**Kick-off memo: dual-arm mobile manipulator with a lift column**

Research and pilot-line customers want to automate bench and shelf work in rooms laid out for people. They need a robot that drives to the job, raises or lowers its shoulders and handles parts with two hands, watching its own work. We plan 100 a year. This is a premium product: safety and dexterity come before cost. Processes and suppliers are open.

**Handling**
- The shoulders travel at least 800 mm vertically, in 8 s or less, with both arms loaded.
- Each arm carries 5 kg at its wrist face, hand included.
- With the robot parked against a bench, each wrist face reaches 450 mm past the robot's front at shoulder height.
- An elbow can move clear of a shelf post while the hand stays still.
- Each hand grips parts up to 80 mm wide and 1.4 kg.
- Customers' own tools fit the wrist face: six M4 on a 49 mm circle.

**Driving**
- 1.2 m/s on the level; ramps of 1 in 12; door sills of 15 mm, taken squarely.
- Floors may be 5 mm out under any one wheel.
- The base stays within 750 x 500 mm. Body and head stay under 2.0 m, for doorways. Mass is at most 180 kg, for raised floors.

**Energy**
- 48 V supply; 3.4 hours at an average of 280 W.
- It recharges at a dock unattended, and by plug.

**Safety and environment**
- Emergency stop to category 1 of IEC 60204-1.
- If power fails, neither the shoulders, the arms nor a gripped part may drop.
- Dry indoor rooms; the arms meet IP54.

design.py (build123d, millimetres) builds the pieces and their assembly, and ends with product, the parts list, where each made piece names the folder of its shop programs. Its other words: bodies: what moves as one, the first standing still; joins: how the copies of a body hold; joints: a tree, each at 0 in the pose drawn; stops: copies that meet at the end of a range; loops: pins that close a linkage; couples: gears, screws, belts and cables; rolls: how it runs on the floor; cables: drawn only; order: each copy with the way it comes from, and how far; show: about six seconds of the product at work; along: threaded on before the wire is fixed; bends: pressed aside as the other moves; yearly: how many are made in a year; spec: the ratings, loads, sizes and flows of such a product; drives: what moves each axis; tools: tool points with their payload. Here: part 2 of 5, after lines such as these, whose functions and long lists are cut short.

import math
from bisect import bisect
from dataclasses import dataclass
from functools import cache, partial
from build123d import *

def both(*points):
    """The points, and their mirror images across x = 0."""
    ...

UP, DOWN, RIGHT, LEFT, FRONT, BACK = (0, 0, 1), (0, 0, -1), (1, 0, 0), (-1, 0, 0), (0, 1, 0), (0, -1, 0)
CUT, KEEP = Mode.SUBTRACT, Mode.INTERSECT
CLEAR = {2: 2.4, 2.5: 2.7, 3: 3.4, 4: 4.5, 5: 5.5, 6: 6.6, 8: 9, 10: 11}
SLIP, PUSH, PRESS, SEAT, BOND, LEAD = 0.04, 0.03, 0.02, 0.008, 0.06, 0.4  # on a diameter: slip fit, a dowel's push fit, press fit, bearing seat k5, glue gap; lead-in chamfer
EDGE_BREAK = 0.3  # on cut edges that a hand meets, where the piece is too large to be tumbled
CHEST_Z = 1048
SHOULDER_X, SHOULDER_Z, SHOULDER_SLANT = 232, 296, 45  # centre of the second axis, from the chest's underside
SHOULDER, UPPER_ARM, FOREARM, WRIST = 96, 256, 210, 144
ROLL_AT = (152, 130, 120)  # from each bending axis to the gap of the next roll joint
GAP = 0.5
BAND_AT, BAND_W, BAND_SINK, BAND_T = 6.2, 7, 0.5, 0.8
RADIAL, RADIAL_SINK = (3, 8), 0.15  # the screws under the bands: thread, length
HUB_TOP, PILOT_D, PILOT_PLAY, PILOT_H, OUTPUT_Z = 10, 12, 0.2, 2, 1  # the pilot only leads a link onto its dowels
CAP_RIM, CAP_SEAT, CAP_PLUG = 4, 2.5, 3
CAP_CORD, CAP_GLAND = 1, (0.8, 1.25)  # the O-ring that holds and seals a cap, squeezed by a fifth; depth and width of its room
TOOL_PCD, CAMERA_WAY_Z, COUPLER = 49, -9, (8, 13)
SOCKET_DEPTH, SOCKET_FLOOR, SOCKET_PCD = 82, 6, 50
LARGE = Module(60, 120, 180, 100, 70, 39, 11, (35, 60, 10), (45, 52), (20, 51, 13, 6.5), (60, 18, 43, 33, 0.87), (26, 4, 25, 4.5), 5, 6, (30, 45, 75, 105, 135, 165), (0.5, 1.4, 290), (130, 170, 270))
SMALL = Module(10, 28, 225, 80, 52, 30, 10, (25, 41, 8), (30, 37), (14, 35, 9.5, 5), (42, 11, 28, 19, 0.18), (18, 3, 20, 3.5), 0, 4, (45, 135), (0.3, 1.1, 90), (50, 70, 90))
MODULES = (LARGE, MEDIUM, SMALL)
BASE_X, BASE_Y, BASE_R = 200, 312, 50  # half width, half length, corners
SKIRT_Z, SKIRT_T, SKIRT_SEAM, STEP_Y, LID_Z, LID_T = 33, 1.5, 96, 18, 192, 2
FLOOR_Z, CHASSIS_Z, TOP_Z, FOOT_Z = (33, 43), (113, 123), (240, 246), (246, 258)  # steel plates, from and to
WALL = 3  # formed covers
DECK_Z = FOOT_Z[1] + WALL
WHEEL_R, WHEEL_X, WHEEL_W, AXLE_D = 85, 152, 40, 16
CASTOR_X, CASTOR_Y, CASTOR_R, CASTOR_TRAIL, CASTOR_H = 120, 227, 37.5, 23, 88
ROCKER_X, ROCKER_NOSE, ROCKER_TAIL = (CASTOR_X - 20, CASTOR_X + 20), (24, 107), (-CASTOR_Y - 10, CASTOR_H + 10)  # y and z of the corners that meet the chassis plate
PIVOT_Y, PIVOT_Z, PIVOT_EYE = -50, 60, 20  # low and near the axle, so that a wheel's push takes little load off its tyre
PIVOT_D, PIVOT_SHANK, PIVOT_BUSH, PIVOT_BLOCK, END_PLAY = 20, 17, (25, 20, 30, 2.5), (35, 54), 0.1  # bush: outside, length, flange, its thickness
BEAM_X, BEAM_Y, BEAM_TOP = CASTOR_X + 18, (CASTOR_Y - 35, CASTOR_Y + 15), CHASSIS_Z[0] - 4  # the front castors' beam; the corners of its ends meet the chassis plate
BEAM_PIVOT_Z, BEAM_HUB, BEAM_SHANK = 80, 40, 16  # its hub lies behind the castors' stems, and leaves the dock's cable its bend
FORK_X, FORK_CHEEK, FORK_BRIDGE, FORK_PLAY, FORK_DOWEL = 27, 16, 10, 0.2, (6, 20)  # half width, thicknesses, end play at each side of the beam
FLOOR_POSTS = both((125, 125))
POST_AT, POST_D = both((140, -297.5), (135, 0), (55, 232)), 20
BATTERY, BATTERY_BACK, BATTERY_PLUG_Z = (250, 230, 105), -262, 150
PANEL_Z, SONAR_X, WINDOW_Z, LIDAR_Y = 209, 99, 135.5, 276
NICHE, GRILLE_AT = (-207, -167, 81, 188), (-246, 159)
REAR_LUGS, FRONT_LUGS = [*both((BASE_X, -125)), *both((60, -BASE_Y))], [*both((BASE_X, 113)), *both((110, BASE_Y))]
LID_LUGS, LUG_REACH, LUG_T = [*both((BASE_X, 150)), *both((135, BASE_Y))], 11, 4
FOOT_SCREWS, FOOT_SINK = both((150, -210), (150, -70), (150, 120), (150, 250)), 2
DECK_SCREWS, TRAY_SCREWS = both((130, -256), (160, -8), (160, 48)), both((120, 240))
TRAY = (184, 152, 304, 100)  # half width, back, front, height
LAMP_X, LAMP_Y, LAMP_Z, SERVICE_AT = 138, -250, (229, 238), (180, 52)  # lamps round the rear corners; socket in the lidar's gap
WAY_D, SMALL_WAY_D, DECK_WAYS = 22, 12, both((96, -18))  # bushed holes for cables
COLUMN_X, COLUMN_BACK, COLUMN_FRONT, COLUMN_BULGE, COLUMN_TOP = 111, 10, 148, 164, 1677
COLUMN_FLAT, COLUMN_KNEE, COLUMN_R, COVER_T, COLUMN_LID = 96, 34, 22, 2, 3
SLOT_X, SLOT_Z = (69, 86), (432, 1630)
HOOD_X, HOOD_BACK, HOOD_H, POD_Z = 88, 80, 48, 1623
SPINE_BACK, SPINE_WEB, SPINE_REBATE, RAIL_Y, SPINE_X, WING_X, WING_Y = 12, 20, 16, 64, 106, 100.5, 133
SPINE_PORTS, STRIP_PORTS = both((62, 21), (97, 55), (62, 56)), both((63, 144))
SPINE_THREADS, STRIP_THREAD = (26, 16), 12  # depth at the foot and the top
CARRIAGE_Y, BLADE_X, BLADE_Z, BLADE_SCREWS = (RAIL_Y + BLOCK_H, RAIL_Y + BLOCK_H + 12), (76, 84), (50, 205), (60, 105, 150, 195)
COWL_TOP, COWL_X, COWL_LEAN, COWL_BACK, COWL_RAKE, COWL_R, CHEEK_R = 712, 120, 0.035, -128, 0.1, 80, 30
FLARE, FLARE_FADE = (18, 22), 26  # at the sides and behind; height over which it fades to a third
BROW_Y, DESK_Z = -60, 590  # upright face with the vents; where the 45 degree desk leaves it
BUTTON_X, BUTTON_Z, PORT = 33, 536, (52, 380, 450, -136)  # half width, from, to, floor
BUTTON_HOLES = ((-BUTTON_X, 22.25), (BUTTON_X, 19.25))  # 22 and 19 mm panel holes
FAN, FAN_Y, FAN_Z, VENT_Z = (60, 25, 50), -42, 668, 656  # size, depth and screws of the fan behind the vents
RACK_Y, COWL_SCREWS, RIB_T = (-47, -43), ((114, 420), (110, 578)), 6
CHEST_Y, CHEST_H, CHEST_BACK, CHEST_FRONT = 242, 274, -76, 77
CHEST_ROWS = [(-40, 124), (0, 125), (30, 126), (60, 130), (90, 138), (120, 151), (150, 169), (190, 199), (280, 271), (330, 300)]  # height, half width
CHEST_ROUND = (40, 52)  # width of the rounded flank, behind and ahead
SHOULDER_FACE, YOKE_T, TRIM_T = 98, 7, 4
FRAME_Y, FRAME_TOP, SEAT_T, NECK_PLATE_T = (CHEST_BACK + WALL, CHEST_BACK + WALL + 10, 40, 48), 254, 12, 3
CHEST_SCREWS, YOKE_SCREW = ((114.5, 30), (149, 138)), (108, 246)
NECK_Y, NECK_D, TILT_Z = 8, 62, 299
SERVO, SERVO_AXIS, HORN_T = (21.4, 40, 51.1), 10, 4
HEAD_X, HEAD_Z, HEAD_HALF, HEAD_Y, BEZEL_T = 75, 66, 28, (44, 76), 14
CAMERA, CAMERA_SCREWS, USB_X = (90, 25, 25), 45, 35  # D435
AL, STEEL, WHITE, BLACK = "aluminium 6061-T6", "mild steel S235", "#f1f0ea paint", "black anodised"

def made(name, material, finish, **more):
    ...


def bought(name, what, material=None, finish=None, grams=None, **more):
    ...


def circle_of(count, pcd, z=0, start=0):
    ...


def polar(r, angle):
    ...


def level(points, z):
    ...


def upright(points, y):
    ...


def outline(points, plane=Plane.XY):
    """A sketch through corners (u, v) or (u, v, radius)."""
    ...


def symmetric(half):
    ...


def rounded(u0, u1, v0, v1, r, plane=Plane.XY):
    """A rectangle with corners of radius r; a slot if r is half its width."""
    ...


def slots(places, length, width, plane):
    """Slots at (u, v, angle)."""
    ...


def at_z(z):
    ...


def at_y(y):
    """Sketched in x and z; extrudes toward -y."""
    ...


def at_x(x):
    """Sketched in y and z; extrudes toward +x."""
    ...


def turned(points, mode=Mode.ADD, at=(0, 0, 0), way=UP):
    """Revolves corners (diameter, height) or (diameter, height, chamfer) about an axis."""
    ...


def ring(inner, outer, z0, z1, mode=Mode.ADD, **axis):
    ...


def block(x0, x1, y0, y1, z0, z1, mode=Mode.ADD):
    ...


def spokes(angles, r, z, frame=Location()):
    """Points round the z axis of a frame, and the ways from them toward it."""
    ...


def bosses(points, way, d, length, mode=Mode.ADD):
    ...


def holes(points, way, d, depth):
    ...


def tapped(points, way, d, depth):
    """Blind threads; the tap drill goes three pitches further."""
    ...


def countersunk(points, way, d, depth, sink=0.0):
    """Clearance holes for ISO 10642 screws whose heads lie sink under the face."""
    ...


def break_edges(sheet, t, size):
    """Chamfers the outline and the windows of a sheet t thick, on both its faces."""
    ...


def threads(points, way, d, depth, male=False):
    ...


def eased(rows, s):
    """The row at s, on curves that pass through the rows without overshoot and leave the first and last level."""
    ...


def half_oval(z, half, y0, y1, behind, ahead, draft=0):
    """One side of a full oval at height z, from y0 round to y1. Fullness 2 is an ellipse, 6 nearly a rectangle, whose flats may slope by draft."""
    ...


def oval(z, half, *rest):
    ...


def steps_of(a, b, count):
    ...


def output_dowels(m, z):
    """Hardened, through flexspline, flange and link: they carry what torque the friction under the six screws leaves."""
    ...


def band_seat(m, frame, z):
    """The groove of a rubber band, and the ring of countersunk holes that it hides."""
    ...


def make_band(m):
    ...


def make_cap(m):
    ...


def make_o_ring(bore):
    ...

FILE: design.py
def make_hub(m):
    """On a roll joint's output; the next link is screwed to its rim."""
    pcd, thread, _, floor = m.output
    with BuildPart() as hub:
        turned([(PILOT_D, OUTPUT_Z), (m.d - SLIP, OUTPUT_Z), (m.d - SLIP, HUB_TOP, LEAD), (m.d - 11, HUB_TOP), (m.d - 11, 8.5), (pcd + 2 * thread + 2, 8.5), (pcd + 2 * thread + 2, OUTPUT_Z + floor), (PILOT_D, OUTPUT_Z + floor)])
        holes(circle_of(6, pcd), UP, CLEAR[thread], HUB_TOP)
        holes(output_dowels(m, 0), UP, m.dowel[0] + PUSH, HUB_TOP)
        tapped(*spokes(m.radial, m.d / 2, BAND_AT), RADIAL[0], 5.5)
    return hub.part


for module in MODULES:
    made(f"Band {module.torque}", "silicone", "black rubber")(partial(make_band, module))
    made(f"Cap {module.torque}", "acetal (POM)", "black plastic")(partial(make_cap, module))
    cord_bore = 2 * (module.skin - CAP_RIM) - 7
    bought(f"Cap ring {module.torque}", f"ORING {cord_bore}x{CAP_CORD}")(partial(make_o_ring, cord_bore + 0.4))  # as stretched in its groove
    made(f"Hub {module.torque}", AL, "aluminium")(partial(make_hub, module))


@made("Joint socket", AL, "aluminium")
def make_joint_socket():
    """Holds a large module in each shoulder and at the foot of the lift"""
    m, bottom = LARGE, -SOCKET_DEPTH - SOCKET_FLOOR
    outside = 2 * (m.skin - BAND_SINK)
    with BuildPart() as socket:
        turned([(30, bottom), (outside, bottom, LEAD), (outside, 0, LEAD), (m.d, 0, LEAD), (m.d, m.rear), (m.d - 1.2, m.rear), (m.d - 1.2, -SOCKET_DEPTH), (30, -SOCKET_DEPTH)])
        holes(circle_of(4, SOCKET_PCD, bottom, 45), UP, CLEAR[6], SOCKET_FLOOR)
        countersunk(*spokes(m.radial, outside / 2, -BAND_AT), RADIAL[0], 5, RADIAL_SINK)
        holes(*spokes([270], outside / 2, m.board_top - 6), 12, 7)
    return socket.part


@made("Tool flange", AL, WHITE)
def make_tool_flange():
    m, top = SMALL, WRIST - ROLL_AT[2]
    with BuildPart() as flange:
        turned([(m.d, GAP, LEAD), (2 * m.skin, GAP), (2 * m.skin, top, LEAD), (20, top, LEAD), (20, top - 4), (40, top - 4), (40, HUB_TOP), (m.d, HUB_TOP)])
        band_seat(m, Location(), BAND_AT)
        tapped(circle_of(6, TOOL_PCD, top), DOWN, 4, 9)
        holes(*spokes([90], m.skin, top + CAMERA_WAY_Z), COUPLER[0], 11)
    return flange.part


@bought("Camera coupler", "screw-in bulkhead coupler M8 for two keyed round USB 3 plugs of 4.5 mm, 5 V 1 A", "brass", "nickel", 3, threads=threads([(0, 0, 0)], DOWN, COUPLER[0], COUPLER[1] - 1.5, True))
def make_camera_coupler():
    d, length = COUPLER
    with BuildPart() as coupler:
        turned([(0, 1.5 - length), (d, 1.5 - length, LEAD), (d, 0), (0, 0)])
        with BuildSketch():
            RegularPolygon((d + 1) / 2, 6, major_radius=False)
        extrude(amount=1.5)
    return coupler.part


# ---------------------------------------------------------------- Control box covers

TRIM_GAP = 0.15  # between a formed cover and its neighbours, for the scatter of trimming and of the sheet
DECK_ROOM, NOSE_ROOM = 1, 0.5  # under the deck's rim and under the column's nose, so that both seat on the foot plate alone
PORT_BOND = 0.2  # all round the port well, filled with acrylic glue
RUN_OFF, DRAFT = 16, math.tan(math.radians(3))  # the formed covers are trimmed from longer shapes
COWL_LEVELS = [DECK_Z - RUN_OFF + (COWL_TOP + 12 - DECK_Z + RUN_OFF) * t**1.6 for t in steps_of(0, 1, 16)]


def flared(z, lean, flare, inset):
    """How far a leaning wall that flares into the deck stands out at height z, less a wall's thickness."""
    foot = flare * math.exp((DECK_Z - z) / FLARE_FADE)
    return lean * (COWL_TOP - z) + foot - inset * math.hypot(1, lean + foot / FLARE_FADE)


def cowl_x(z, y=COLUMN_BACK, inset=0):
    return COWL_X + flared(z, COWL_LEAN, FLARE[0], inset) - DRAFT * max(COLUMN_BACK - y, 0)


@cache
def cowl_body(inset):
    """The control box as a solid: a flared body, cut to a shelf, a brow and a desk."""
    front, sections = COLUMN_BACK + 20, []
    for z in COWL_LEVELS:
        back, r = COWL_BACK - flared(z, COWL_RAKE, FLARE[1], inset), COWL_R - inset
        sections.append(outline(symmetric([(cowl_x(z, inset=inset) + DRAFT * 20, front), (cowl_x(z, back, inset), back, r)]), at_z(z)))
    top, brow, desk = COWL_TOP - inset, BROW_Y + inset, DESK_Z - inset * math.tan(math.pi / 8)
    side = [(front + 5, 200), (front + 5, top + DRAFT * 25), (brow, top - DRAFT * (COLUMN_BACK - brow), 26 - inset), (brow, desk, 45 + inset), (brow - 200, desk - 200), (brow - 200, 200)]
    with BuildPart() as body:
        loft(sections)
        extrude(outline(side, at_x(0)), 200, both=True, mode=KEEP)
        cut = body.faces().filter_by(lambda f: abs(f.center().X) < 1 and f.center().Z > DESK_Z - 80 and f.center().Y < front - 1)
        rim = [e for f in cut for e in f.edges() if sum(e in g.edges() for g in cut) == 1 and e.center().Y < front - 0.1]
        fillet(rim, 8 - inset)
    return body.part


def desk_frame(x):
    """A button's place on the desk, z outward."""
    return Pos(x, BROW_Y - (DESK_Z - BUTTON_Z), BUTTON_Z) * Rot(45, 0, 0)

def port_opening(y, inset=0):
    return rounded(inset - PORT[0], PORT[0] - inset, PORT[1] + inset, PORT[2] - inset, 8 - inset, at_y(y))


def cowl_openings(y):
    """Vents in the brow, the opening of the ports, and holes that reach the screws."""
    vents = [(8 * k, VENT_Z + dz, 90) for k in range(-7, 8) for dz in ((-6, 6) if k % 2 else (-12, 0, 12))]
    with BuildSketch(at_y(y)) as reach:
        with Locations(*both(*COWL_SCREWS)):
            Circle(4.5)
    return [slots(vents, 9, 2.6, at_y(y)), port_opening(y), reach.sketch]


def cowl_louvres(x):
    return slots([(-40, 300 + 7 * k, 0) for k in range(6)], 52, 3.2, at_x(x))


@made("Cowl", "ABS", WHITE)
def make_cowl():
    with BuildPart() as cowl:
        add(cowl_body(0))
        add(cowl_body(WALL), mode=CUT)
        block(-200, 200, -300, COLUMN_BACK - TRIM_GAP, DECK_Z + TRIM_GAP, 800, KEEP)
        for opening in cowl_openings(BROW_Y + 8):
            extrude(opening, 200, mode=CUT)
        extrude(cowl_louvres(0), 200, both=True, mode=CUT)
        for x, d in BUTTON_HOLES:
            holes([(desk_frame(x) * Pos(0, 0, 1)).position], -Plane(desk_frame(x)).z_dir, d, WALL + 2)
    return cowl.part


def edge_rib(inner, width, z0, z1):
    """A flat rib from x = inner out to a cover's wall, which stands at width(z)."""
    with BuildSketch() as rib:
        with BuildLine():
            wall = Spline([(width(z), z) for z in steps_of(z0, z1, 8)])
            Polyline(wall @ 1, (inner(z1), z1), (inner(z0), z0), wall @ 0)
        make_face()
    return rib.sketch


@made("Cowl rib", "ABS", "white plastic")
def make_cowl_rib():
    with BuildPart() as rib:
        extrude(edge_rib(lambda z: 98, lambda z: cowl_x(z, RACK_Y[0] - RIB_T, WALL) - 0.02, 395, 600), RIB_T)
        holes(level(COWL_SCREWS, 0), UP, CLEAR[4], RIB_T)
    return rib.part


FAN_SCREWS, DUCT_T = both((FAN[2] / 2, FAN[2] / 2), (FAN[2] / 2, -FAN[2] / 2)), 2


@made("Fan duct", "PA12", "black plastic")
def make_fan_duct():
    """Glued behind the brow, so that all the fan's air leaves by the vents"""
    low, high = FAN_Z - FAN[0] / 2 - 2, FAN_Z + FAN[0] / 2 + 2
    with BuildPart() as duct:
        extrude(rounded(-62, 62, low, high, 4, at_y(FAN_Y)), 20)
        extrude(rounded(DUCT_T - 62, 62 - DUCT_T, low + DUCT_T, high - DUCT_T, 2, at_y(FAN_Y - DUCT_T)), 20, mode=CUT)
        add(cowl_body(WALL), mode=KEEP)
        holes([(0, FAN_Y, FAN_Z)], BACK, FAN[0] - 3, DUCT_T)
        holes([(x, FAN_Y, FAN_Z + z) for x, z in FAN_SCREWS], BACK, CLEAR[3], DUCT_T)
    return duct.part


# It draws 5 l/s in at the louvres and past the rack: 110 W warm the box by 14 degrees
@bought("Fan", "axial fan 60 x 25, 12 V 3 W, 16 l/s, 100 Pa", "PBT", "black plastic", 60)
def make_fan():
    size, depth, _ = FAN
    with BuildPart() as fan:
        extrude(rounded(-size / 2, size / 2, -size / 2, size / 2, 4), depth)
        ring(26, size - 3, 0, depth, CUT)
        with BuildSketch(at_z(4)), PolarLocations(20.5, 7):
            Rectangle(17, 1.5)
        extrude(amount=depth - 8)
        holes(level(FAN_SCREWS, 0), UP, CLEAR[3], depth)
    return fan.part


@cache
def cheek_body(inset):
    """Beside the column's foot, as a solid that runs on behind and inward."""
    inner, back, front, top = SLOT_X[1] - 20 - inset, COLUMN_BACK - 20 - inset, COLUMN_FRONT + 1 - inset, COWL_TOP + 1.5 - inset
    with BuildPart() as body:
        with BuildSketch(at_y(front)):
            with BuildLine():
                wall = Spline([(cowl_x(z, inset=inset), z) for z in [*COWL_LEVELS[:-1], top - 3]])
                Polyline(wall @ 1, (inner, top), (inner, COWL_LEVELS[0]), wall @ 0)
            make_face()
        extrude(amount=front - back)
        extrude(outline([(inner - 5, front), (200, front - DRAFT * (205 - inner)), (200, front + 5), (inner - 5, front + 5)], at_z(200)), 600, mode=CUT)
        outer = lambda: body.edges().filter_by(lambda e: e.center().X > inner + 1 and e.center().Y > back + 1 and e.center().Z > DECK_Z + 1)
        fillet(outer().sort_by(Axis.Z)[0], CHEEK_R - inset)
        fillet(outer().filter_by(lambda e: e.center().Z > top - 4), 8 - inset)
    return body.part


def cheek_notch(side):
    """Where the column passes through a cheek's top."""
    return rounded(side * 60, side * (COLUMN_X - COVER_T), -20, COLUMN_FRONT - 4, COLUMN_R - COVER_T, at_z(COWL_TOP + 3))


def make_cheek(side):
    with BuildPart() as cheek:
        add(cheek_body(0))
        add(cheek_body(WALL), mode=CUT)
        block(SLOT_X[1], 200, COLUMN_BACK + TRIM_GAP, 200, DECK_Z + TRIM_GAP, 800, KEEP)
        extrude(cheek_notch(1), -10, mode=CUT)
        if side < 0:
            mirror(about=Plane.YZ, mode=Mode.REPLACE)
    return cheek.part


CHEEK_SCREWS = ((82, 420), (82, 540), (82, 660))


@made("Cheek rib", "ABS", "white plastic")
def make_cheek_rib():
    with BuildPart() as rib:
        extrude(edge_rib(lambda z: 73, lambda z: cowl_x(z, inset=WALL) - 0.02, 400, 680), RIB_T)
        holes(level(CHEEK_SCREWS, 0), UP, CLEAR[4], RIB_T)
    return rib.part


@bought("Seam bead", "self-adhesive PVC trim strip 5 x 1.5, cut to 360", "PVC", "#d8321e plastic", 4)
def make_seam_bead():
    heights = steps_of(282, 637, 30)
    with BuildPart() as bead:
        with BuildSketch(at_y(0)):
            with BuildLine():
                inner, outer = [Spline([(cowl_x(z, inset=inset), z) for z in heights]) for inset in (-0.1, -1.6)]
                Line(inner @ 0, outer @ 0)
                Line(inner @ 1, outer @ 1)
            make_face()
        extrude(amount=2.5, both=True)
    return bead.part


PORT_Z = (PORT[1] + PORT[2]) / 2
PORT_SCREWS = both((38, PORT_Z - 25), (38, PORT_Z + 25))
SOCKETS = [(-18, 12, 16, 14), (-18, -13, 16, 7), (18, -6, 14, 6), (18, -18, 14, 6)]  # Ethernet, HDMI, two USB: x, z, width, height
ROUND_SOCKET, ROUND_SOCKET_D = (18, 12, 0), 14
SOCKET_EARS = [(x + side * 12, z, 0) for x, z, _, _ in SOCKETS for side in (1, -1)]


@made("Port well", "PA12", WHITE)
def make_port_well():
    with BuildPart() as well:
        extrude(port_opening(PORT[3] + 7, PORT_BOND), 60)
        extrude(port_opening(PORT[3], 2), 60, mode=CUT)
        add(cowl_body(0), mode=KEEP)
        extrude(rounded(-36, 36, PORT_Z - 25, PORT_Z + 25, 10, at_y(PORT[3] + 7)), 7, mode=CUT)
        holes(upright(PORT_SCREWS, PORT[3]), FRONT, 2.3, 7)
    return well.part


@made("Port plate", "stainless steel 304", "stainless steel")
def make_port_plate():
    with BuildPart() as plate:
        extrude(rounded(-44, 44, -31, 31, 4), 1.5)
        for x, z, w, h in SOCKETS:
            extrude(rounded(x - w / 2, x + w / 2, z - h / 2, z + h / 2, 1), 1.5, mode=CUT)
        holes([(x, z - PORT_Z, 0) for x, z in PORT_SCREWS] + SOCKET_EARS, UP, CLEAR[3], 1.5)
        holes([ROUND_SOCKET], UP, ROUND_SOCKET_D + 0.5, 1.5)
    return plate.part


@bought("Port sockets", "panel extension block: RJ45, HDMI, two USB 3.0, DC socket", "PBT", "black plastic", 70, threads=threads(SOCKET_EARS, DOWN, 3, 7))
def make_port_sockets():
    with BuildPart() as sockets:
        extrude(rounded(-35, 35, -24, 24, 9), -26)
        bosses([ROUND_SOCKET], UP, ROUND_SOCKET_D, 6)
        holes(level([ROUND_SOCKET], 6), DOWN, 10, 12)
        for x, z, w, h in SOCKETS:
            block(x - w / 2 + 1, x + w / 2 - 1, z - h / 2 + 0.5, z + h / 2 - 0.5, -12, 0, CUT)
        holes(SOCKET_EARS, DOWN, 3, 7)
    return sockets.part


def base_plan(inset, z):
    return rounded(inset - BASE_X, BASE_X - inset, inset - BASE_Y, BASE_Y - inset, BASE_R - inset, at_z(z))


@cache
def deck_body(inset):
    with BuildPart() as body:
        extrude(base_plan(inset - 0.3, TOP_Z[1] - 6), DECK_Z - inset - TOP_Z[1] + 6, taper=3)
        fillet(body.edges().group_by(Axis.Z)[-1], 6.5 - inset)
    return body.part


def deck_opening():
    return outline(symmetric([(85, -125, 20), (126, -50, 20), (118, COLUMN_FRONT - 3, 15)]), at_z(TOP_Z[1]))


@made("Deck", "ABS", WHITE)
def make_deck():
    with BuildPart() as deck:
        add(deck_body(0))
        add(deck_body(WALL), mode=CUT)
        block(-300, 300, -400, 400, 0, TOP_Z[1] + DECK_ROOM, CUT)
        extrude(deck_opening(), 30, mode=CUT)
        holes(level(DECK_SCREWS + TRAY_SCREWS, DECK_Z), DOWN, 5, WALL)
    return deck.part


@cache
def tray_body(inset):
    """The tray as a solid, standing on z = 0; its back wraps round the column's nose."""
    half, back, front, high = TRAY
    sections = []
    for z in (inset, high + 10):
        d = inset + DRAFT * (high - z)
        sections.append(outline([(0, back + 66 + 1.16 * d, 110 + d), *symmetric([(112 + 0.27 * d, back + d, 30 - d), (half - d, back + d, 32 - d), (half - d, front - d, 38 - d)])], at_z(z)))
    with BuildPart() as body:
        loft(sections, ruled=True)
        fillet(body.edges().group_by(Axis.Z)[0], 9 - inset)
    return body.part


@made("Tray", "ABS", "#d8321e plastic")
def make_tray():
    with BuildPart() as tray:
        add(tray_body(0))
        add(tray_body(WALL), mode=CUT)
        block(-300, 300, 0, 400, TRAY[3], 200, CUT)
        holes(level(TRAY_SCREWS, 0), UP, 5, WALL)
    return tray.part


# ---------------------------------------------------------------- Column covers

COVER_SCREWS = [(x, COWL_TOP + 9) for x in (-50, 0, 50)]  # the outer two stand clear of the spine's screw ports
COVER_FOOT = COWL_TOP + 1
COVER_PATH = symmetric([(SLOT_X[0] + 0.3, COLUMN_FRONT), (COLUMN_X, COLUMN_FRONT, COLUMN_R), (COLUMN_X, COLUMN_KNEE, 6), (COLUMN_FLAT, COLUMN_BACK, 6)])[::-1]


def folded(path, t, plane):
    """The section of a sheet that lies to the left of a path. A corner gives the path's radius, negative where it turns right."""
    normals = [Vector(a[1] - b[1], b[0] - a[0]).normalized() for a, b in zip(path, path[1:])]
    near, far = [], []
    for p, n, o in zip(path, [normals[0], *normals], [*normals, normals[-1]]):
        shift, r = (n + o) * (t / (1 + n.dot(o))), p[2] if len(p) > 2 else 0
        near.append((p[0], p[1], abs(r)))
        far.append((p[0] + shift.X, p[1] + shift.Y, r and abs(r - t)))
    return outline([*near, *far[::-1]], plane)


@made("Column cover", "aluminium 5052-H32", WHITE)
def make_column_cover(edge=EDGE_BREAK):
    with BuildPart() as cover:
        extrude(folded(COVER_PATH, COVER_T, at_z(COVER_FOOT)), COLUMN_TOP - COVER_FOOT)
        block(-SLOT_X[1], SLOT_X[1], 100, 200, 0, SLOT_Z[1], CUT)
        holes(upright(COVER_SCREWS, COLUMN_BACK), FRONT, CLEAR[4], COVER_T)
        holes([(0, COLUMN_BACK, POD_Z)], FRONT, 12, COVER_T)
        break_edges(cover, COVER_T, edge)
    return cover.part


def bulged(half, back, edge, crown, z):
    """A plan with a convex front, from y = edge at its sides to y = crown in the middle."""
    with BuildSketch(at_z(z)) as plan:
        with BuildLine():
            ThreePointArc((half, edge), (0, crown), (-half, edge))
            Polyline((-half, edge), (-half, back), (half, back), (half, edge))
        make_face()
    return plan.sketch


def strip_section(z):
    with BuildSketch(at_z(z)) as section:
        add(bulged(SLOT_X[0], 138, COLUMN_FRONT, COLUMN_BULGE, 0))
        add(bulged(SLOT_X[0] - 11, 130, COLUMN_FRONT + 2.2, COLUMN_BULGE - 2.5, 0), mode=CUT)
        with Locations(*STRIP_PORTS):
            Circle(3.3 / 2, mode=CUT)
    return section.sketch


@made("Front strip", "aluminium 6063-T6", WHITE)
def make_front_strip():
    with BuildPart() as strip:
        extrude(strip_section(SLOT_Z[0]), COLUMN_TOP - SLOT_Z[0])
        holes(level(STRIP_PORTS, COLUMN_TOP), DOWN, 4, STRIP_THREAD)
    return strip.part


BRUSH_X, BRUSH_Y, BRUSH_Z = (BLADE_X[0] + 3.8, BLADE_X[1] - 3.8), (142, 144), (SLOT_Z[0] + 1, SLOT_Z[1] - 1)


def make_brush(section, side):
    """Two brushes close each slot. Drawn with their bristles parted by the blade and the cables above it."""
    with BuildPart() as brush:
        extrude(outline([(side * x, y) for x, y in section], at_z(BRUSH_Z[0])), BRUSH_Z[1] - BRUSH_Z[0])
        extrude(rounded(side * BLADE_X[0], side * BLADE_X[1], CHEST_Z + BLADE_Z[0] - 5, CHEST_Z + BLADE_Z[1] + 32, 4, at_y(COLUMN_FRONT)), 20, mode=CUT)
    return brush.part


BRUSHES = {
    "brush strip": ("straight, 11", [(SLOT_X[0], BRUSH_Y[0] - 2), (BRUSH_X[0], BRUSH_Y[0]), (BRUSH_X[0], BRUSH_Y[1]), (SLOT_X[0], BRUSH_Y[1] + 2)]),
    "outer brush": ("slanted, 24", [(WING_X, WING_Y), (BRUSH_X[1], BRUSH_Y[1]), (BRUSH_X[1], BRUSH_Y[0]), (WING_X, WING_Y - 6)]),
}
for brush_name, (trim, brush_section) in BRUSHES.items():
    for hand, sign in (("Right", 1), ("Left", -1)):
        bought(f"{hand} {brush_name}", f"self-adhesive pile brush strip, {trim} high, cut to 1196, {hand.lower()} slot", "felt", "black felt", 35)(partial(make_brush, brush_section, sign))


HOOD_SCREWS, LID_WAY = both((16, HOOD_BACK + 8)), (40, 96)
LID_Z_TOP = COLUMN_TOP + COLUMN_LID


@made("Column lid", "aluminium 5052-H32", WHITE)
def make_column_lid():
    with BuildPart() as lid:
        extrude(outline(COVER_PATH[1:-1]), COLUMN_LID)
        extrude(bulged(SLOT_X[0], 130, COLUMN_FRONT, COLUMN_BULGE, 0), COLUMN_LID)
        holes(level(STRIP_PORTS, 0), UP, CLEAR[4], COLUMN_LID)
        holes(level(SPINE_PORTS[:4], 0), UP, CLEAR[8], COLUMN_LID)
        holes(level(HOOD_SCREWS, 0), UP, 3, COLUMN_LID)
        holes([(*LID_WAY, 0)], UP, SMALL_WAY_D, COLUMN_LID)
    return lid.part


LENS_D, BOARD_CAMERA = 14, 30


def hood_body(inset):
    with BuildPart() as body:
        extrude(outline(symmetric([(HOOD_X - inset, -1), (HOOD_X - 3 - inset, HOOD_H - inset, 30 - inset)]), at_y(COLUMN_BULGE)), COLUMN_BULGE - HOOD_BACK - inset)
        fillet(body.faces().sort_by(Axis.Y)[0].edges().filter_by(lambda e: e.center().Z > 0), 20 - inset)
        with BuildSketch(at_z(0)):
            add(bulged(SLOT_X[0], 0, COLUMN_FRONT - inset, COLUMN_BULGE - 0.2 - inset, 0))
            Rectangle(2 * COLUMN_X, 2 * (COLUMN_FRONT - inset))
        extrude(amount=HOOD_H + 1, mode=KEEP)
    return body.part


@made("Camera hood", "PA12", WHITE)
def make_camera_hood():
    with BuildPart() as hood:
        add(hood_body(0))
        with BuildPart(mode=CUT):
            add(hood_body(2))
            bosses(level(HOOD_SCREWS, 0), UP, 10, HOOD_H, CUT)
        block(-17, 17, COLUMN_BULGE - 6, COLUMN_BULGE - 2, 7, 41)
        holes(level(HOOD_SCREWS, 0), UP, CLEAR[3], 3)
        holes(level(HOOD_SCREWS, 3), UP, 6, HOOD_H)
        holes(level(STRIP_PORTS, 0), UP, 8.4, 3)
        holes([(0, COLUMN_BULGE, HOOD_H / 2)], BACK, LENS_D + 0.3, 7)
    return hood.part


@made("Camera pod", "PA12", WHITE)
def make_camera_pod():
    with BuildPart() as pod:
        extrude(rounded(-28, 28, -28, 28, 14), 12, taper=20)
        fillet(pod.edges().group_by(Axis.Z)[-1], 4)
        extrude(rounded(-19, 19, -19, 19, 5), 6, mode=CUT)
        holes([(0, 0, 0)], UP, LENS_D + 0.3, 12)
    return pod.part


@bought("Column camera", "USB board camera 30 x 30, 2 MP, 120 degrees, 5 V", "FR4 and glass", "black plastic", 12)
def make_column_camera():
    with BuildPart() as camera:
        block(-BOARD_CAMERA / 2, BOARD_CAMERA / 2, -BOARD_CAMERA / 2, BOARD_CAMERA / 2, -3, 0)
        turned([(0, 0), (LENS_D, 0), (LENS_D, 6), (LENS_D - 3, 6), (6, 5), (0, 5)])
    return camera.part


NOSE_Y, NOSE_SCREWS = 190, both((70, 134))


def nose_body(inset):
    with BuildPart() as body:
        extrude(bulged(SLOT_X[1] - 0.3 - inset, 140 - inset, COLUMN_FRONT - inset / 2, NOSE_Y - inset, DECK_Z - inset), SLOT_Z[0] - DECK_Z)
        with BuildSketch(at_x(0)):
            with BuildLine():
                scoop = ThreePointArc((COLUMN_FRONT + 0.5 - inset, SLOT_Z[0] + 1), (162 - inset, 378 - inset / 2), (NOSE_Y + 2, 350 - 1.3 * inset))
                Polyline(scoop @ 1, (NOSE_Y + 2, SLOT_Z[0] + 1), scoop @ 0)
            make_face()
        extrude(amount=100, both=True, mode=CUT)
        extrude(bulged(SLOT_X[0] - inset, 140 - inset, COLUMN_FRONT - inset / 2, COLUMN_BULGE - inset, DECK_Z - inset), SLOT_Z[0] - DECK_Z)
    return body.part


@made("Column nose", "PA12", WHITE)
def make_column_nose():
    with BuildPart() as nose:
        add(nose_body(0))
        add(nose_body(2.5), mode=CUT)
        block(-BASE_X, BASE_X, 0, BASE_Y, 0, DECK_Z + NOSE_ROOM, CUT)
        extrude(bulged(SLOT_X[0] - 11.2, 140, COLUMN_FRONT + 2, COLUMN_BULGE - 2.7, SLOT_Z[0] - 1), 9)  # plugs into the front strip
        block(-53, 53, 130, 147, SLOT_Z[0] - 5, SLOT_Z[0] + 10, CUT)
        for x, y in NOSE_SCREWS:
            block(x * 0.85, math.copysign(SLOT_X[1] - 0.3, x), y - 8, y + 10, FOOT_Z[1], FOOT_Z[1] + 10)
        bosses(level(STRIP_PORTS, SLOT_Z[0]), UP, 3, 6)
        holes(level(NOSE_SCREWS, FOOT_Z[1]), UP, CLEAR[5], 10)
    return nose.part


# ---------------------------------------------------------------- Chest covers


def chest_point(z, u, ahead):
    """The skin at height z: u runs from 0 in the middle over the face to 1, and round the flank to 2 at the seam."""
    half, flank = eased(CHEST_ROWS, z)[0], CHEST_ROUND[ahead]
    c, s = polar(1, 87 * (u - 1)) if u > 1 else (1, 0)
    last = polar(1, 87)
    x, rise = (half - flank) * min(u, 1) + flank * s / last[1], (c - last[0]) / (1 - last[0])
    if not ahead:
        return Vector(x, CHEST_BACK * rise, z)
    height = max(z, 0) / CHEST_H
    vee = (half - flank) * (0.42 + 0.2 * height)  # the hollow that widens from the grille to the neck
    hollow = (7 * height + 9 * height**5) * math.cos(math.pi / 2 * min(abs(x) / vee, 1) ** 1.3) ** 2
    return Vector(x, (CHEST_FRONT - 17 * (x / half) ** 2 - hollow) * rise, z)


def chest_inside(z, u, ahead, inset):
    """The same place, one wall further in at the same height."""
    along = chest_point(z, u + 0.001, ahead) - chest_point(z, u - 0.001, ahead)
    up = chest_point(z + 0.1, u, ahead) - chest_point(z - 0.1, u, ahead)
    n = up.cross(along).normalized() * (1 if ahead else -1)
    return chest_point(z, u, ahead) - Vector(n.X, n.Y, 0) * (inset / (n.X**2 + n.Y**2))


def chest_section(z, ahead, inset):
    """One half of the chest, running a little past the seam."""
    face = [chest_inside(z, u, ahead, inset) for u in steps_of(0, 1, 12)]
    flank = [chest_inside(z, u, ahead, inset) for u in steps_of(1, 2.01, 8)]
    foot = flank[-1] + Vector(DRAFT, -1 if ahead else 1) * (RUN_OFF + inset)
    across = lambda points: [Vector(-p.X, p.Y, p.Z) for p in points[::-1]]
    through = lambda points: Edge.make_spline(points, parameters=list(range(len(points))))
    middle = through(across(face[1:]) + face) if ahead else Edge.make_line(across(face)[0], face[-1])
    return Wire([through(across(flank)), middle, through(flank), *Wire.make_polygon([flank[-1], foot, *across([flank[-1], foot])], close=False).edges()])


@cache
def chest_body(ahead, inset):
    return Solid.make_loft([chest_section(z, ahead, inset) for z in steps_of(-10, CHEST_H + 6, 16)])


def chest_profile(drop, bottom=0):
    """The chest seen from the front, its top and shoulder faces lowered by drop."""
    reach = SHOULDER_X + SHOULDER_Z - (SHOULDER_FACE + drop) * math.sqrt(2)
    return outline(symmetric([(260, bottom), (260, reach - 260), (reach - CHEST_H + drop, CHEST_H - drop, 40 - drop)]), at_y(0))


VOICE_Z, SLIT_AT, SLIT_ANGLE, SLIT_L, SLIT_W = 43, (87, 208), 58, 54, 2.4
VEE_W, VEE_DEPTH, VEE_X, VEE_TOP = 2, 0.6, 26, 62  # the line that runs from both shoulders through the slits and round the grille


def vee_line():
    """Sketched in x and z."""
    top, knee = [Vector(SLIT_AT) + polar(reach, SLIT_ANGLE) for reach in (VEE_TOP, SLIT_W - SLIT_L / 2)]
    with BuildLine() as line:
        Line(top, knee)
        flank = TangentArc(knee, (VEE_X, VOICE_Z), tangent=knee - top)
        mirror(about=Plane.YZ)
        TangentArc((VEE_X, VOICE_Z), (-VEE_X, VOICE_Z), tangent=flank % 1)
    return line.wire()


def chest_openings(ahead):
    if ahead:
        grille = [(polar(r, a + twist)[0], VOICE_Z + polar(r, a + twist)[1], a + twist + 35) for r, twist in ((19, 0), (12, 15)) for a in range(0, 360, 30)]
        slits = [(*p, angle) for p, angle in zip(both(SLIT_AT), (SLIT_ANGLE, 180 - SLIT_ANGLE))]
        return [*[slots(places, length, SLIT_W, at_y(0)) for places, length in ((grille[:12], 8), (grille[12:], 4), (slits, SLIT_L))], rounded(-19, 19, -26, 7, 16, at_y(0))]
    with BuildSketch(at_y(0)) as reach:
        with Locations(*both(*CHEST_SCREWS)):
            Circle(4.5)
    return [reach.sketch, *[rounded(side * (BLADE_X[0] - 2), side * (BLADE_X[1] + 2), BLADE_Z[0] - 2, BLADE_Z[1] + 32, 3, at_y(0)) for side in (1, -1)]]


SHELL_DROP = YOKE_T + TRIM_T + TRIM_GAP


def make_chest_shell(ahead):
    way = -1 if ahead else 1
    with BuildPart() as shell:
        add(chest_body(ahead, 0))
        extrude(Pos(0, -way * TRIM_GAP) * chest_profile(SHELL_DROP, TRIM_GAP), way * 100, mode=KEEP)
        add(chest_body(ahead, WALL), mode=CUT)
        for opening in chest_openings(ahead):
            extrude(opening, way * 100, mode=CUT)
        if ahead:
            with BuildPart(mode=CUT):
                extrude(at_y(0) * Face(vee_line().offset_2d(VEE_W / 2)), 100, FRONT)
                add(chest_body(True, VEE_DEPTH), mode=CUT)
        else:
            countersunk(upright(SHELL_SCREWS, CHEST_BACK), FRONT, 3, WALL)
            holes(upright(both(YOKE_SCREW), CHEST_BACK), FRONT, CLEAR[3], WALL)
    return shell.part


SHELL_SCREWS = both((45, 20), (45, 225))
made("Chest front", "ABS", WHITE)(partial(make_chest_shell, True))
made("Chest back", "ABS", WHITE)(partial(make_chest_shell, False))
made("Right cheek", "ABS", WHITE)(partial(make_cheek, 1))
made("Left cheek", "ABS", WHITE)(partial(make_cheek, -1))


def shoulder_frame(side):
    """At the second axis, z outward along the first."""
    return Pos(side * SHOULDER_X, 0, SHOULDER_Z) * Rot(0, side * SHOULDER_SLANT, 0)


@cache
def chest_layer(top, bottom, inset):
    """A slice of the right half of the chest, between two depths under its top and shoulder face."""
    with BuildPart() as layer:
        for ahead in (True, False):
            with BuildPart():
                extrude(chest_profile(top), -100 if ahead else 100)
                extrude(chest_profile(bottom, -1), 101, both=True, mode=CUT)
                block(0.1, 240, -101, 101, 100, 300, KEEP)
                add(chest_body(ahead, inset), mode=KEEP)
    return layer.part


YOKE_POST, TRIM_START = (48, -48), 116
NECKLINE_Y, NECKLINE_R, NECKLINE_SLOPE = 25, 200, 12  # the scoop under the chin
NECKLINE_PAD = (60, 61)  # half width and front of the solid under the scoop, which runs into the cover's rim


def make_shoulder_cover(side):
    face = Plane(shoulder_frame(1) * Pos(0, 0, -SHOULDER_FACE))
    with BuildPart() as cover:
        add(chest_layer(2, YOKE_T, 0))
        add(chest_layer(0, 3, 2))
        add(chest_layer(3.5, YOKE_T + 1, 6), mode=CUT)
        with BuildPart():
            add(chest_layer(YOKE_T - 1, YOKE_T + TRIM_T, 0.2))
            block(0, TRIM_START - 0.2, 50, 100, 200, 300, KEEP)
        block(0.1, NECKLINE_PAD[0], NECKLINE_Y, NECKLINE_PAD[1], CHEST_H - 10, CHEST_H - 3)
        with Locations(Pos(0, NECKLINE_Y, CHEST_H) * Rot(-NECKLINE_SLOPE, 0, 0) * Pos(0, 0, NECKLINE_R)):
            Cylinder(NECKLINE_R, 120, rotation=(90, 0, 0), mode=CUT)
        block(YOKE_SCREW[0] - 6, YOKE_SCREW[0] + 6, FRAME_Y[0], FRAME_Y[0] + 10, YOKE_SCREW[1] - 6, CHEST_H - YOKE_T + 1)
        bosses([(*YOKE_POST, FRAME_TOP + NECK_PLATE_T)], UP, 11, 15)
        holes([(*YOKE_POST, CHEST_H)], DOWN, CLEAR[3], 20)
        holes([(*YOKE_POST, CHEST_H)], DOWN, 6, CHEST_H - FRAME_TOP - NECK_PLATE_T - 3)
        holes([(YOKE_SCREW[0], FRAME_Y[0], YOKE_SCREW[1])], FRONT, 2.3, 10)
        holes([face.origin + face.z_dir], -face.z_dir, 2 * LARGE.skin - 0.2, 16)
        holes([(0, NECK_Y, CHEST_H)], DOWN, NECK_D + 2, 20)
        if side < 0:
            mirror(about=Plane.YZ, mode=Mode.REPLACE)
    return cover.part


def make_shoulder_trim(side):
    with BuildPart() as trim:
        add(chest_layer(YOKE_T, YOKE_T + TRIM_T, -0.5))
        add(chest_layer(YOKE_T - 1, YOKE_T + TRIM_T + 1, WALL - 0.2), mode=CUT)
        block(0, TRIM_START, 0, 100, 200, 300, CUT)
        if side < 0:
            mirror(about=Plane.YZ, mode=Mode.REPLACE)
    return trim.part


for hand, sign in (("Right", 1), ("Left", -1)):
    made(f"{hand} shoulder cover", "PA12", WHITE)(partial(make_shoulder_cover, sign))
    made(f"{hand} shoulder trim", "PA12", "#d8321e paint")(partial(make_shoulder_trim, sign))


# ---------------------------------------------------------------- Head, about its tilt axis

HEAD_SCREWS, HORN_SCREWS = [*both((55, 66)), (0, -4)], [(7, 0), (-7, 0), (0, 7), (0, -7)]
TEMPLE_ANGLES, TEMPLE_Z, TEMPLE_SINK, HEAD_WALL = (-15, 195), HEAD_Z + 1, 1, 2.2  # a small screw through each side of the dome, into a tab of the lower shell
HEAD_WAY = (7, 25, -13, -3)  # in the neck's floor: the body of a USB-C plug (12.35 x 6.5) or a USB-A plug (16 x 8) passes it before the head goes on


def head_face(y, inset):
    return Pos(0, y, HEAD_Z) * Rot(90, 0, 0) * oval(0, HEAD_X - inset, inset - HEAD_HALF, HEAD_HALF - inset, 3.4, 3.4)


@cache
def head_body(inset):
    with BuildPart() as body:
        extrude(head_face(HEAD_Y[0], inset), HEAD_Y[1] - HEAD_Y[0] + inset, FRONT)
        edge = Pos(0, HEAD_Y[0], HEAD_Z) * Rot(90, 0, 0) * half_oval(0, HEAD_X - inset, inset - HEAD_HALF, HEAD_HALF - inset, 3.4, 3.4)
        revolve(Face(Wire([edge, Edge.make_line(edge @ 1, edge @ 0)])), Axis((0, HEAD_Y[0], 0), DOWN), 180)
    return body.part


def temples(inset):
    return spokes(TEMPLE_ANGLES, HEAD_X - inset, TEMPLE_Z, Pos(0, HEAD_Y[0]))


@made("Head dome", "PA12", WHITE)
def make_head_dome():
    seam = HEAD_Z - 4
    with BuildPart() as dome:
        add(head_body(0))
        with BuildPart(mode=CUT):
            add(head_body(HEAD_WALL))
            bosses(level(HEAD_SCREWS, seam), UP, 9, 40, CUT)
        block(-100, 100, -100, 100, 0, seam, CUT)
        holes(level(HEAD_SCREWS, seam), UP, 2.3, 12)
        holes(*temples(-1), 4.6, TEMPLE_SINK + 1)
        holes(*temples(0), CLEAR[2], HEAD_WALL + 1)
    return dome.part

@made("Neck", "PA12", WHITE)
def make_neck():
    """The head's lower shell, on a fork that straddles the tilt servo."""
    seam, horn = HEAD_Z - 4, SERVO[2] / 2
    with BuildPart() as neck:
        extrude(rounded(-34, 34, -20, 26, 16, at_z(-13)), HEAD_Z + 5)
        extrude(outline([(-21, 70), (-21, 16), (-10, -13, 9), (10, -13, 9), (27, 16), (27, 70)], at_x(0)), 40, both=True, mode=KEEP)
        add(head_body(0))
        with BuildPart(mode=CUT):
            add(head_body(HEAD_WALL))
            extrude(rounded(-30, 30, -17, 23, 13, at_z(20)), 40)
            bosses(level(HEAD_SCREWS[:2], seam - 3), DOWN, 10, 40, CUT)
            bosses(level(HEAD_SCREWS[2:], seam), DOWN, 10, 50, CUT)
        block(-100, 100, -100, 100, seam, 100, CUT)
        with Locations(*[Pos(0, HEAD_Y[0]) * Rot(0, 0, angle) * Pos(HEAD_X - HEAD_WALL, 0) for angle in TEMPLE_ANGLES]):
            block(-5, 1, -4, 4, seam - 5, seam)
            block(-5, -0.2, -4, 4, seam, TEMPLE_Z + 3.5)
        holes(*temples(HEAD_WALL), 1.7, 6)
        block(-horn, horn, -40, 40, -20, 17, CUT)
        holes(level(HEAD_SCREWS, seam), DOWN, CLEAR[3], 10)
        holes(level(HEAD_SCREWS, seam - 6), DOWN, 6.2, 45)
        extrude(rounded(*HEAD_WAY, 2, at_z(15)), 6, mode=CUT)
        for side in (1, -1):
            holes([(side * horn, y, z) for y, z in HORN_SCREWS], (side, 0, 0), CLEAR[2], 3)
            holes([(side * (horn + 3), y, z) for y, z in HORN_SCREWS], (side, 0, 0), 4.4, 8)
    return neck.part


def camera_outline(y, grow, z=0):
    return rounded(-CAMERA[0] / 2 - grow, CAMERA[0] / 2 + grow, z - CAMERA[2] / 2 - grow, z + CAMERA[2] / 2 + grow, CAMERA[2] / 2 + grow, at_y(y))


def plug_way(y, z=0):
    """For the body of a USB-C plug, 12.35 x 6.5."""
    return rounded(USB_X - 7, USB_X + 7, z - 4.5, z + 4.5, 2, at_y(y))


HEAD_CAMERA_Y = HEAD_Y[1] + BEZEL_T - 1 - CAMERA[1]
CAMERA_HOLES = both((CAMERA_SCREWS / 2, 0, 0))


@made("Head bezel", "PA12", "black paint")
def make_head_bezel():
    front, seam = HEAD_Y[1] + BEZEL_T, HEAD_Z - 4
    with BuildPart() as bezel:
        loft([head_face(HEAD_Y[1] + y, inset) for y, inset in ((0, 0), (6, 0.5), (11, 2), (BEZEL_T, 5))])
        extrude(head_face(HEAD_Y[1], 5), BEZEL_T - 3, FRONT, mode=CUT)
        extrude(camera_outline(front - 2, 2.3, HEAD_Z), front - HEAD_CAMERA_Y + 1)
        for x, y in HEAD_SCREWS[:2]:
            block(x * 0.8, x * 1.1, y - 5, y + 5, seam - 3, seam)
        extrude(camera_outline(front, 0.3, HEAD_Z), front - HEAD_CAMERA_Y, mode=CUT)
        holes(level(HEAD_SCREWS[:2], seam), DOWN, CLEAR[3], 3)
        holes([(x, HEAD_CAMERA_Y, HEAD_Z) for x, _, _ in CAMERA_HOLES], BACK, CLEAR[3], 3)
        extrude(plug_way(HEAD_CAMERA_Y, HEAD_Z), 3, mode=CUT)
    return bezel.part


DEPTH_CAMERA = "depth camera D435, 90 x 25 x 25, USB 3, 5 V"


@bought("Depth camera", DEPTH_CAMERA, "aluminium", "aluminium", 68, threads=threads(CAMERA_HOLES, FRONT, 3, 4))
def make_depth_camera():
    """Its back lies on y = 0."""
    with BuildPart() as camera:
        extrude(camera_outline(0, 0), -CAMERA[1])
        extrude(camera_outline(CAMERA[1], -1.5), 1.5, mode=CUT)
        holes(CAMERA_HOLES, FRONT, 3, 4)
        extrude(rounded(USB_X - 4.5, USB_X + 4.5, -1.7, 1.7, 1.7, at_y(0)), -6, mode=CUT)  # USB-C
    return camera.part


@bought("Camera glass", DEPTH_CAMERA, "glass", "black plastic", 4)
def make_camera_glass():
    with BuildPart() as glass:
        extrude(camera_outline(CAMERA[1], -1.5), 1.5)
        holes([(x, CAMERA[1], 0) for x in (-32, -17, 4, 32)], BACK, 9, 0.8)
    return glass.part


# ---------------------------------------------------------------- Electric units, each a case with two ears


@dataclass(frozen=True)
class Unit:
    what: str
    size: tuple
    grams: int
    finish: str
    on: str  # the plate that carries it
    at: tuple  # place and turn on that plate
    sockets: int
    finned: bool = False

    ears = property(lambda u: both((u.size[0] / 2 + 5, 0, 0)))
    place = property(lambda u: Pos(*u.at[:2]) * Rot(0, 0, u.at[2]))
    pitch = property(lambda u: min((u.size[0] - 6) / u.sockets, 24))
    mouths = property(lambda u: [((k - (u.sockets - 1) / 2) * u.pitch, u.size[1] / 2, u.size[2] / 2) for k in range(u.sockets)])


UNITS = {
    "Navigation computer": Unit("fanless navigation computer 9 to 60 V, 25 W, with supplies for its sensors", (150, 100, 42), 900, "dark grey paint", "chassis", (-62, 100, 180), 13, True),
    "Wheel driver": Unit("two-axis hub motor servo driver 48 V, 2 x 15 A, two brake outputs, braking resistor, CAN, two-channel inputs for quick stop and limited speed", (130, 84, 32), 430, "black paint", "floor", (0, 85, 180), 5, True),
    "Fuse box": Unit("48 V distribution box with branch fuses of 35, 35, 15, 7.5 and 3 A, a blocking diode for each charging inlet and a dock relay", (110, 70, 40), 340, "black plastic", "chassis", (80, 85, 180), 8),
    "Safety relay": Unit("two-channel safety relay with three pairs of undelayed stop contacts, a speed-limit output and two DC contactors 48 V 60 A, delayed by 0.5 and 2 s", (110, 70, 52), 620, "#d8b400 plastic", "chassis", (146, 208, 90), 10),
    "Inertial unit": Unit("six-axis inertial unit 5 V, RS485", (40, 36, 16), 40, "#b03020 paint", "chassis", (-40, 180, 90), 1),
    "Computer": Unit("Jetson AGX Orin 64 GB computer with 1 TB drive and fan, 12 V 60 W", (110, 110, 72), 870, "grey paint", "rack back", (0, 320, 0), 6, True),
    "Lower hub": Unit("seven-port USB 3.0 hub, 12 V 3 A", (125.6, 78.8, 27.3), 290, "black paint", "rack back", (0, 456, 0), 5),
    "Wireless module": Unit("Wi-Fi 6 module with aerials, USB, 5 V", (56, 32, 12), 45, "black plastic", "rack back", (60, 550, 180), 1),
    "Arm converter": Unit("DC converter 48 to 24 V, 50 A, 1200 W", (150, 84, 44), 1400, "aluminium", "rack front", (0, 328, 0), 3, True),
    "Right controller": Unit("arm controller 24 V 20 A with fused outputs, braking resistor, two-channel stop input, travel-pose output, Ethernet, CAN, RS485", (84, 76, 28), 260, "aluminium", "rack front", (-52, 452, 90), 7, True),
    "Left controller": Unit("arm controller 24 V 20 A with fused outputs, braking resistor, two-channel stop input, travel-pose output, Ethernet, CAN, RS485, second address", (84, 76, 28), 260, "aluminium", "rack front", (52, 452, 270), 4, True),
    "Logic converter": Unit("DC converter 48 to 12 V, 20 A, 240 W, fused outputs, remote start", (66, 66, 32), 300, "aluminium", "rack front", (-52, 542, 0), 7, True),
    "Ethernet switch": Unit("five-port Ethernet switch 12 V 3 W", (76, 62, 25), 180, "dark grey paint", "rack front", (50, 542, 0), 5),
    "Chest hub": Unit("seven-port USB 3.0 hub, 12 V 3 A, with locking plugs", (125.6, 78.8, 27.3), 290, "black paint", "chest back", (0, 72, 0), 7),
    "Chest terminals": Unit("plug-in terminal block for both arms, 24 V 20 A and CAN, with a tap fused at 3 A", (86, 24, 18), 60, "grey plastic", "chest floor", (0, -22, 0), 5),
    "Servo adapter": Unit("USB servo bus adapter with a converter 24 to 12 V, 5 A", (46, 26, 16), 45, "black plastic", "chest floor", (-86, 14, 270), 3),
    "Voice module": Unit("voice module with microphones and 3 W speaker, USB, 5 V", (56, 28, 66), 110, "black plastic", "chest floor", (0, 50, 180), 1),
}
# Where each plate's face lies, z outward
UNIT_PLANES = {
    "floor": at_z(FLOOR_Z[1]),
    "chassis": at_z(CHASSIS_Z[1]),
    "rack back": at_y(RACK_Y[0]),
    "rack front": Plane((0, RACK_Y[1], 0), LEFT, FRONT),
    "chest back": Plane((0, FRAME_Y[1], 0), LEFT, FRONT),
    "chest floor": Plane.XY,
}
EAR_T, PLUG_OUT = 2, 4


def unit_screws(*plates):
    return [tuple((UNIT_PLANES[u.on].location * u.place * Pos(e)).position) for u in UNITS.values() if u.on in plates for e in u.ears]


def make_unit(u):
    w, d, h = u.size
    with BuildPart() as unit:
        extrude(rounded(-w / 2, w / 2, -d / 2, d / 2, 3), h)
        extrude(rounded(-w / 2 - 9, w / 2 + 9, -7, 7, 3), EAR_T)
        holes(u.ears, UP, CLEAR[3], EAR_T)
        with Locations(*u.mouths):  # keyed plugs in their sockets
            Box(min(u.pitch - 2, 14), 2 * PLUG_OUT, 8)
        if u.finned:
            with Locations((0, 0, h)), GridLocations(9, 0, int(w / 9) - 1, 1):
                Box(5, d - 10, 10, mode=CUT)
    return unit.part


for unit_name, electric in UNITS.items():
    bought(unit_name, electric.what, "aluminium case", electric.finish, electric.grams)(partial(make_unit, electric))


def panel_thread(d, pitch, male, depth):
    return [{"male": male, "d": d, "pitch": pitch, "from": [0, 0, 0], "to": [0, 0, -depth]}]


@bought("Stop button", "emergency stop button 22 mm, 38 mm head, twist release, 2 NC", "PA6", "#d01c1c plastic", 45, threads=panel_thread(22, 1.5, True, 14))
def make_stop_button():
    with BuildPart() as button:
        turned([(0, -34), (19, -34), (19, -14), (22, -14), (22, 0), (29.5, 0), (29.5, 6), (24, 6), (24, 10), (38, 10), (37, 19), (32, 22.5), (0, 24)])
        holes(circle_of(12, 42, 12), UP, 6, 12)
    return button.part


@bought("Start button", "lit push button 19 mm, stainless, blue ring, 48 V 2 A", "stainless steel 304", "stainless steel", 22, threads=panel_thread(19, 1, True, 14))
def make_start_button():
    with BuildPart() as button:
        turned([(0, -30), (16, -30), (16, -14), (19, -14), (19, 0), (24, 0), (21, 2), (16, 2), (16, 1), (14, 1), (14, 2.2), (0, 2.2)])
    return button.part


def make_panel_nut(d):
    with BuildPart() as nut:
        with BuildSketch():
            RegularPolygon(d / 2 + 2.5, 6, major_radius=False)
            Circle(d / 2, mode=CUT)
        extrude(amount=-4)
    return nut.part


@bought("Nut M3", "ISO4032 M3")
def make_nut():
    with BuildPart() as nut:
        with BuildSketch():
            RegularPolygon(2.75, 6, major_radius=False)
            Circle(1.5, mode=CUT)
        extrude(amount=2.4)
    return nut.part


bought("Stop nut", "panel nut M22x1.5", "PA6", "black plastic", 2, threads=panel_thread(22, 1.5, False, 4))(partial(make_panel_nut, 22))
bought("Start nut", "panel nut M19x1", "brass", "nickel", 6, threads=panel_thread(19, 1, False, 4))(partial(make_panel_nut, 19))


# ---------------------------------------------------------------- Base

FRONT_CASTORS = both((CASTOR_X, CASTOR_Y))
FORK_Y, FORK_GAP = BEAM_Y[0] + BEAM_HUB / 2, BEAM_HUB + 2 * (PIVOT_BUSH[3] + FORK_PLAY)
FORK_SCREWS = both(*[(FORK_X - 12, FORK_Y + k * (FORK_GAP + FORK_CHEEK) / 2) for k in (-1, 1)])
FORK_DOWELS = both((FORK_X - 12, FORK_Y + 8))  # off its middle, so that the fork goes on one way round
PIVOT_X = ROCKER_X[0] - PIVOT_BUSH[3] - END_PLAY - PIVOT_BLOCK[0] / 2
PIVOT_SCREWS = [(0, 17), (0, -17)]
FRAME_SCREWS = FLOOR_POSTS + both(*[(PIVOT_X, PIVOT_Y + y) for _, y in PIVOT_SCREWS])
STRAP_Y, STRAP_X, BATTERY_SCREWS, BATTERY_FOOT = -112, BATTERY[0] / 2 + 19, both((36, BATTERY_BACK - 10)), 3
DOCK_SCREWS, BRACKET_SCREWS, SERVICE_SCREWS = both((74, 296)), both((18, 263)), [(0, 25), (0, -25)]
EDGE_WAY, CHASSIS_WAYS, SERVICE_WAY = (0, BASE_Y, SKIRT_Z + 8), level([(45, 165), (0, -8)], CHASSIS_Z[1]), (SERVICE_AT[0] - 40, SERVICE_AT[1] - 14, LID_Z + LID_T)
LAMP_WAYS = both((LAMP_X + 4, -BASE_Y, sum(LAMP_Z) / 2))
EDGE_LINK = [(-20, y, SKIRT_Z + 8) for y in (BASE_Y, -BASE_Y)]  # a lead joins the rear contact edge to the front one
BASE_CAMERA_Y = BASE_Y - SKIRT_T - 0.5 - CAMERA[1]
LIDAR_SCREWS = both((24, LIDAR_Y + 24), (24, LIDAR_Y - 24))


def lug_frame(x, y, z):
    """On the skirt's inner face, x inward."""
    inward = Vector(-math.copysign(1, x), 0) if abs(x) == BASE_X else Vector(0, -math.copysign(1, y))
    return Plane(Vector(x, y, z) + inward * SKIRT_T, inward, UP).location


def lug_screws(lugs, z):
    return [tuple((lug_frame(x, y, z) * Pos(LUG_REACH, 0)).position) for x, y in lugs]


@made("Floor plate", STEEL, "black paint")
def make_floor_plate():
    with BuildPart() as plate:
        extrude(rounded(-149, 149, -150, 150, 20, at_z(FLOOR_Z[0])), FLOOR_Z[1] - FLOOR_Z[0])
        for side in (1, -1):  # the rockers' keels swing in these
            extrude(rounded(side * (ROCKER_X[0] - 2), side * 170, PIVOT_Y - 36, PIVOT_Y + 50, 5, at_z(FLOOR_Z[0])), FLOOR_Z[1] - FLOOR_Z[0], mode=CUT)
        countersunk(level(FRAME_SCREWS, FLOOR_Z[0]), UP, 8, 10)
        holes(unit_screws("floor"), DOWN, 3, 10)
    return plate.part


@made("Chassis plate", STEEL, "black paint")
def make_chassis_plate():
    z, t = CHASSIS_Z[0], CHASSIS_Z[1] - CHASSIS_Z[0]
    with BuildPart() as plate:
        extrude(base_plan(3, z), t)
        for side in (1, -1):
            extrude(rounded(side * (WHEEL_X - 3), side * 250, -93, 93, 8, at_z(z)), t, mode=CUT)
        extrude(rounded(153, 250, -BASE_Y - 20, NICHE[1] + 10, 6, at_z(z)), t, mode=CUT)  # the switch niche slides out along here
        countersunk(level(FRAME_SCREWS + FORK_SCREWS, z + t), DOWN, 8, t, 0.2)
        countersunk(level(POST_AT, z), UP, 8, t)
        holes(level(FORK_DOWELS, z), UP, FORK_DOWEL[0] + 0.3, t)
        holes(level(BATTERY_SCREWS, z), UP, 5, t)
        holes(lug_screws(REAR_LUGS + FRONT_LUGS, z) + level(BRACKET_SCREWS + DOCK_SCREWS + both((STRAP_X, STRAP_Y)), z), UP, 4, t)
        holes(unit_screws("chassis"), DOWN, 3, t)
        holes(CHASSIS_WAYS, DOWN, WAY_D, t)
    return plate.part


@made("Top plate", STEEL, "#2a2a2c paint")
def make_top_plate(edge=EDGE_BREAK):
    t = TOP_Z[1] - TOP_Z[0]
    with BuildPart() as plate:
        extrude(base_plan(0, TOP_Z[0]), t)
        holes(level(DECK_WAYS, TOP_Z[0]), UP, WAY_D, t)
        countersunk(level(POST_AT, TOP_Z[1]), DOWN, 6, t)
        holes(level(FOOT_SCREWS, TOP_Z[0]), UP, 6, t)
        break_edges(plate, t, edge)
    return plate.part


@made("Post", "free-cutting steel 11SMnPb30", "blackened steel")
def make_post():
    length = TOP_Z[0] - CHASSIS_Z[1]
    with BuildPart() as post:
        turned([(0, 0), (POST_D, 0, LEAD), (POST_D, length, LEAD), (0, length)])
        tapped([(0, 0, 0)], UP, 8, 14)
        tapped([(0, 0, length)], DOWN, 6, 12)
    return post.part


@made("Floor post", "free-cutting steel 11SMnPb30", "blackened steel")
def make_floor_post():
    length = CHASSIS_Z[0] - FLOOR_Z[1]
    with BuildPart() as post:
        turned([(0, 0), (POST_D, 0, LEAD), (POST_D, length, LEAD), (0, length)])
        tapped([(0, 0, 0)], UP, 8, 14)
        tapped([(0, 0, length)], DOWN, 8, 14)
    return post.part


@made("Pivot block", AL, "aluminium")
def make_pivot_block():
    thick, wide = PIVOT_BLOCK
    with BuildPart() as support:
        block(-thick / 2, thick / 2, -wide / 2, wide / 2, FLOOR_Z[1], CHASSIS_Z[0])
        holes([(-thick / 2, 0, PIVOT_Z)], RIGHT, PIVOT_SHANK, thick)
        tapped(level(PIVOT_SCREWS, FLOOR_Z[1]), UP, 8, 14)
        tapped(level(PIVOT_SCREWS, CHASSIS_Z[0]), DOWN, 8, 14)
    return support.part


@made("Pivot pin", "alloy steel 42CrMo4", "bright steel")
def make_pivot_pin():
    """Its shoulder at z = 0 is drawn against the block, and its head leaves the rocker its end play."""
    journal, shank, end = PIVOT_D - SLIP, PIVOT_SHANK - SLIP / 2, 1 - PIVOT_BLOCK[0]
    head = ROCKER_X[1] - ROCKER_X[0] + 2 * (PIVOT_BUSH[3] + END_PLAY)
    with BuildPart() as pin:
        turned([(0, end), (shank, end, 1), (shank, 0), (journal, 0, 0.3), (journal, head), (PIVOT_BUSH[2], head), (PIVOT_BUSH[2], head + 5, LEAD), (0, head + 5)])
        tapped([(0, 0, end)], UP, 8, 20)
    return pin.part


AXLE_FLAT, AXLE_SCREWS = 7, [(sum(ROCKER_X) / 2 + x, 0) for x in (-10, 10)]


@made("Rocker", STEEL, "blackened steel")
def make_rocker():
    """Carries a drive wheel and the castor behind it, and gives the wheel four fifths of its pivot's load on any ground. One piece serves both sides."""
    (nose, top), (tail, back), half = ROCKER_NOSE, ROCKER_TAIL, (ROCKER_X[1] - ROCKER_X[0]) / 2
    belly, keel, end = 2 * WHEEL_R - top, PIVOT_Z - PIVOT_EYE, tail - 8
    side = [(nose, belly), (nose, top), (PIVOT_Y - 20, top), (-170, back, 20), (tail, back), (end, back - 3), (end, CASTOR_H), (-190, CASTOR_H, 20), (-100, belly, 20), (PIVOT_Y - 14, keel, 20), (PIVOT_Y + 14, keel, 20)]
    with BuildPart() as rocker:
        extrude(outline(side, at_x(0)), half, both=True)
        holes([(-half, PIVOT_Y, PIVOT_Z)], RIGHT, PIVOT_BUSH[0], 2 * half)
        holes([(-half, 0, WHEEL_R)], RIGHT, AXLE_D, 2 * half)
        holes([(x - CASTOR_X, y, top) for x, y in AXLE_SCREWS], DOWN, 8, top - WHEEL_R)
        holes([(0, -CASTOR_Y, CASTOR_H)], UP, 10, back - CASTOR_H)
    return rocker.part
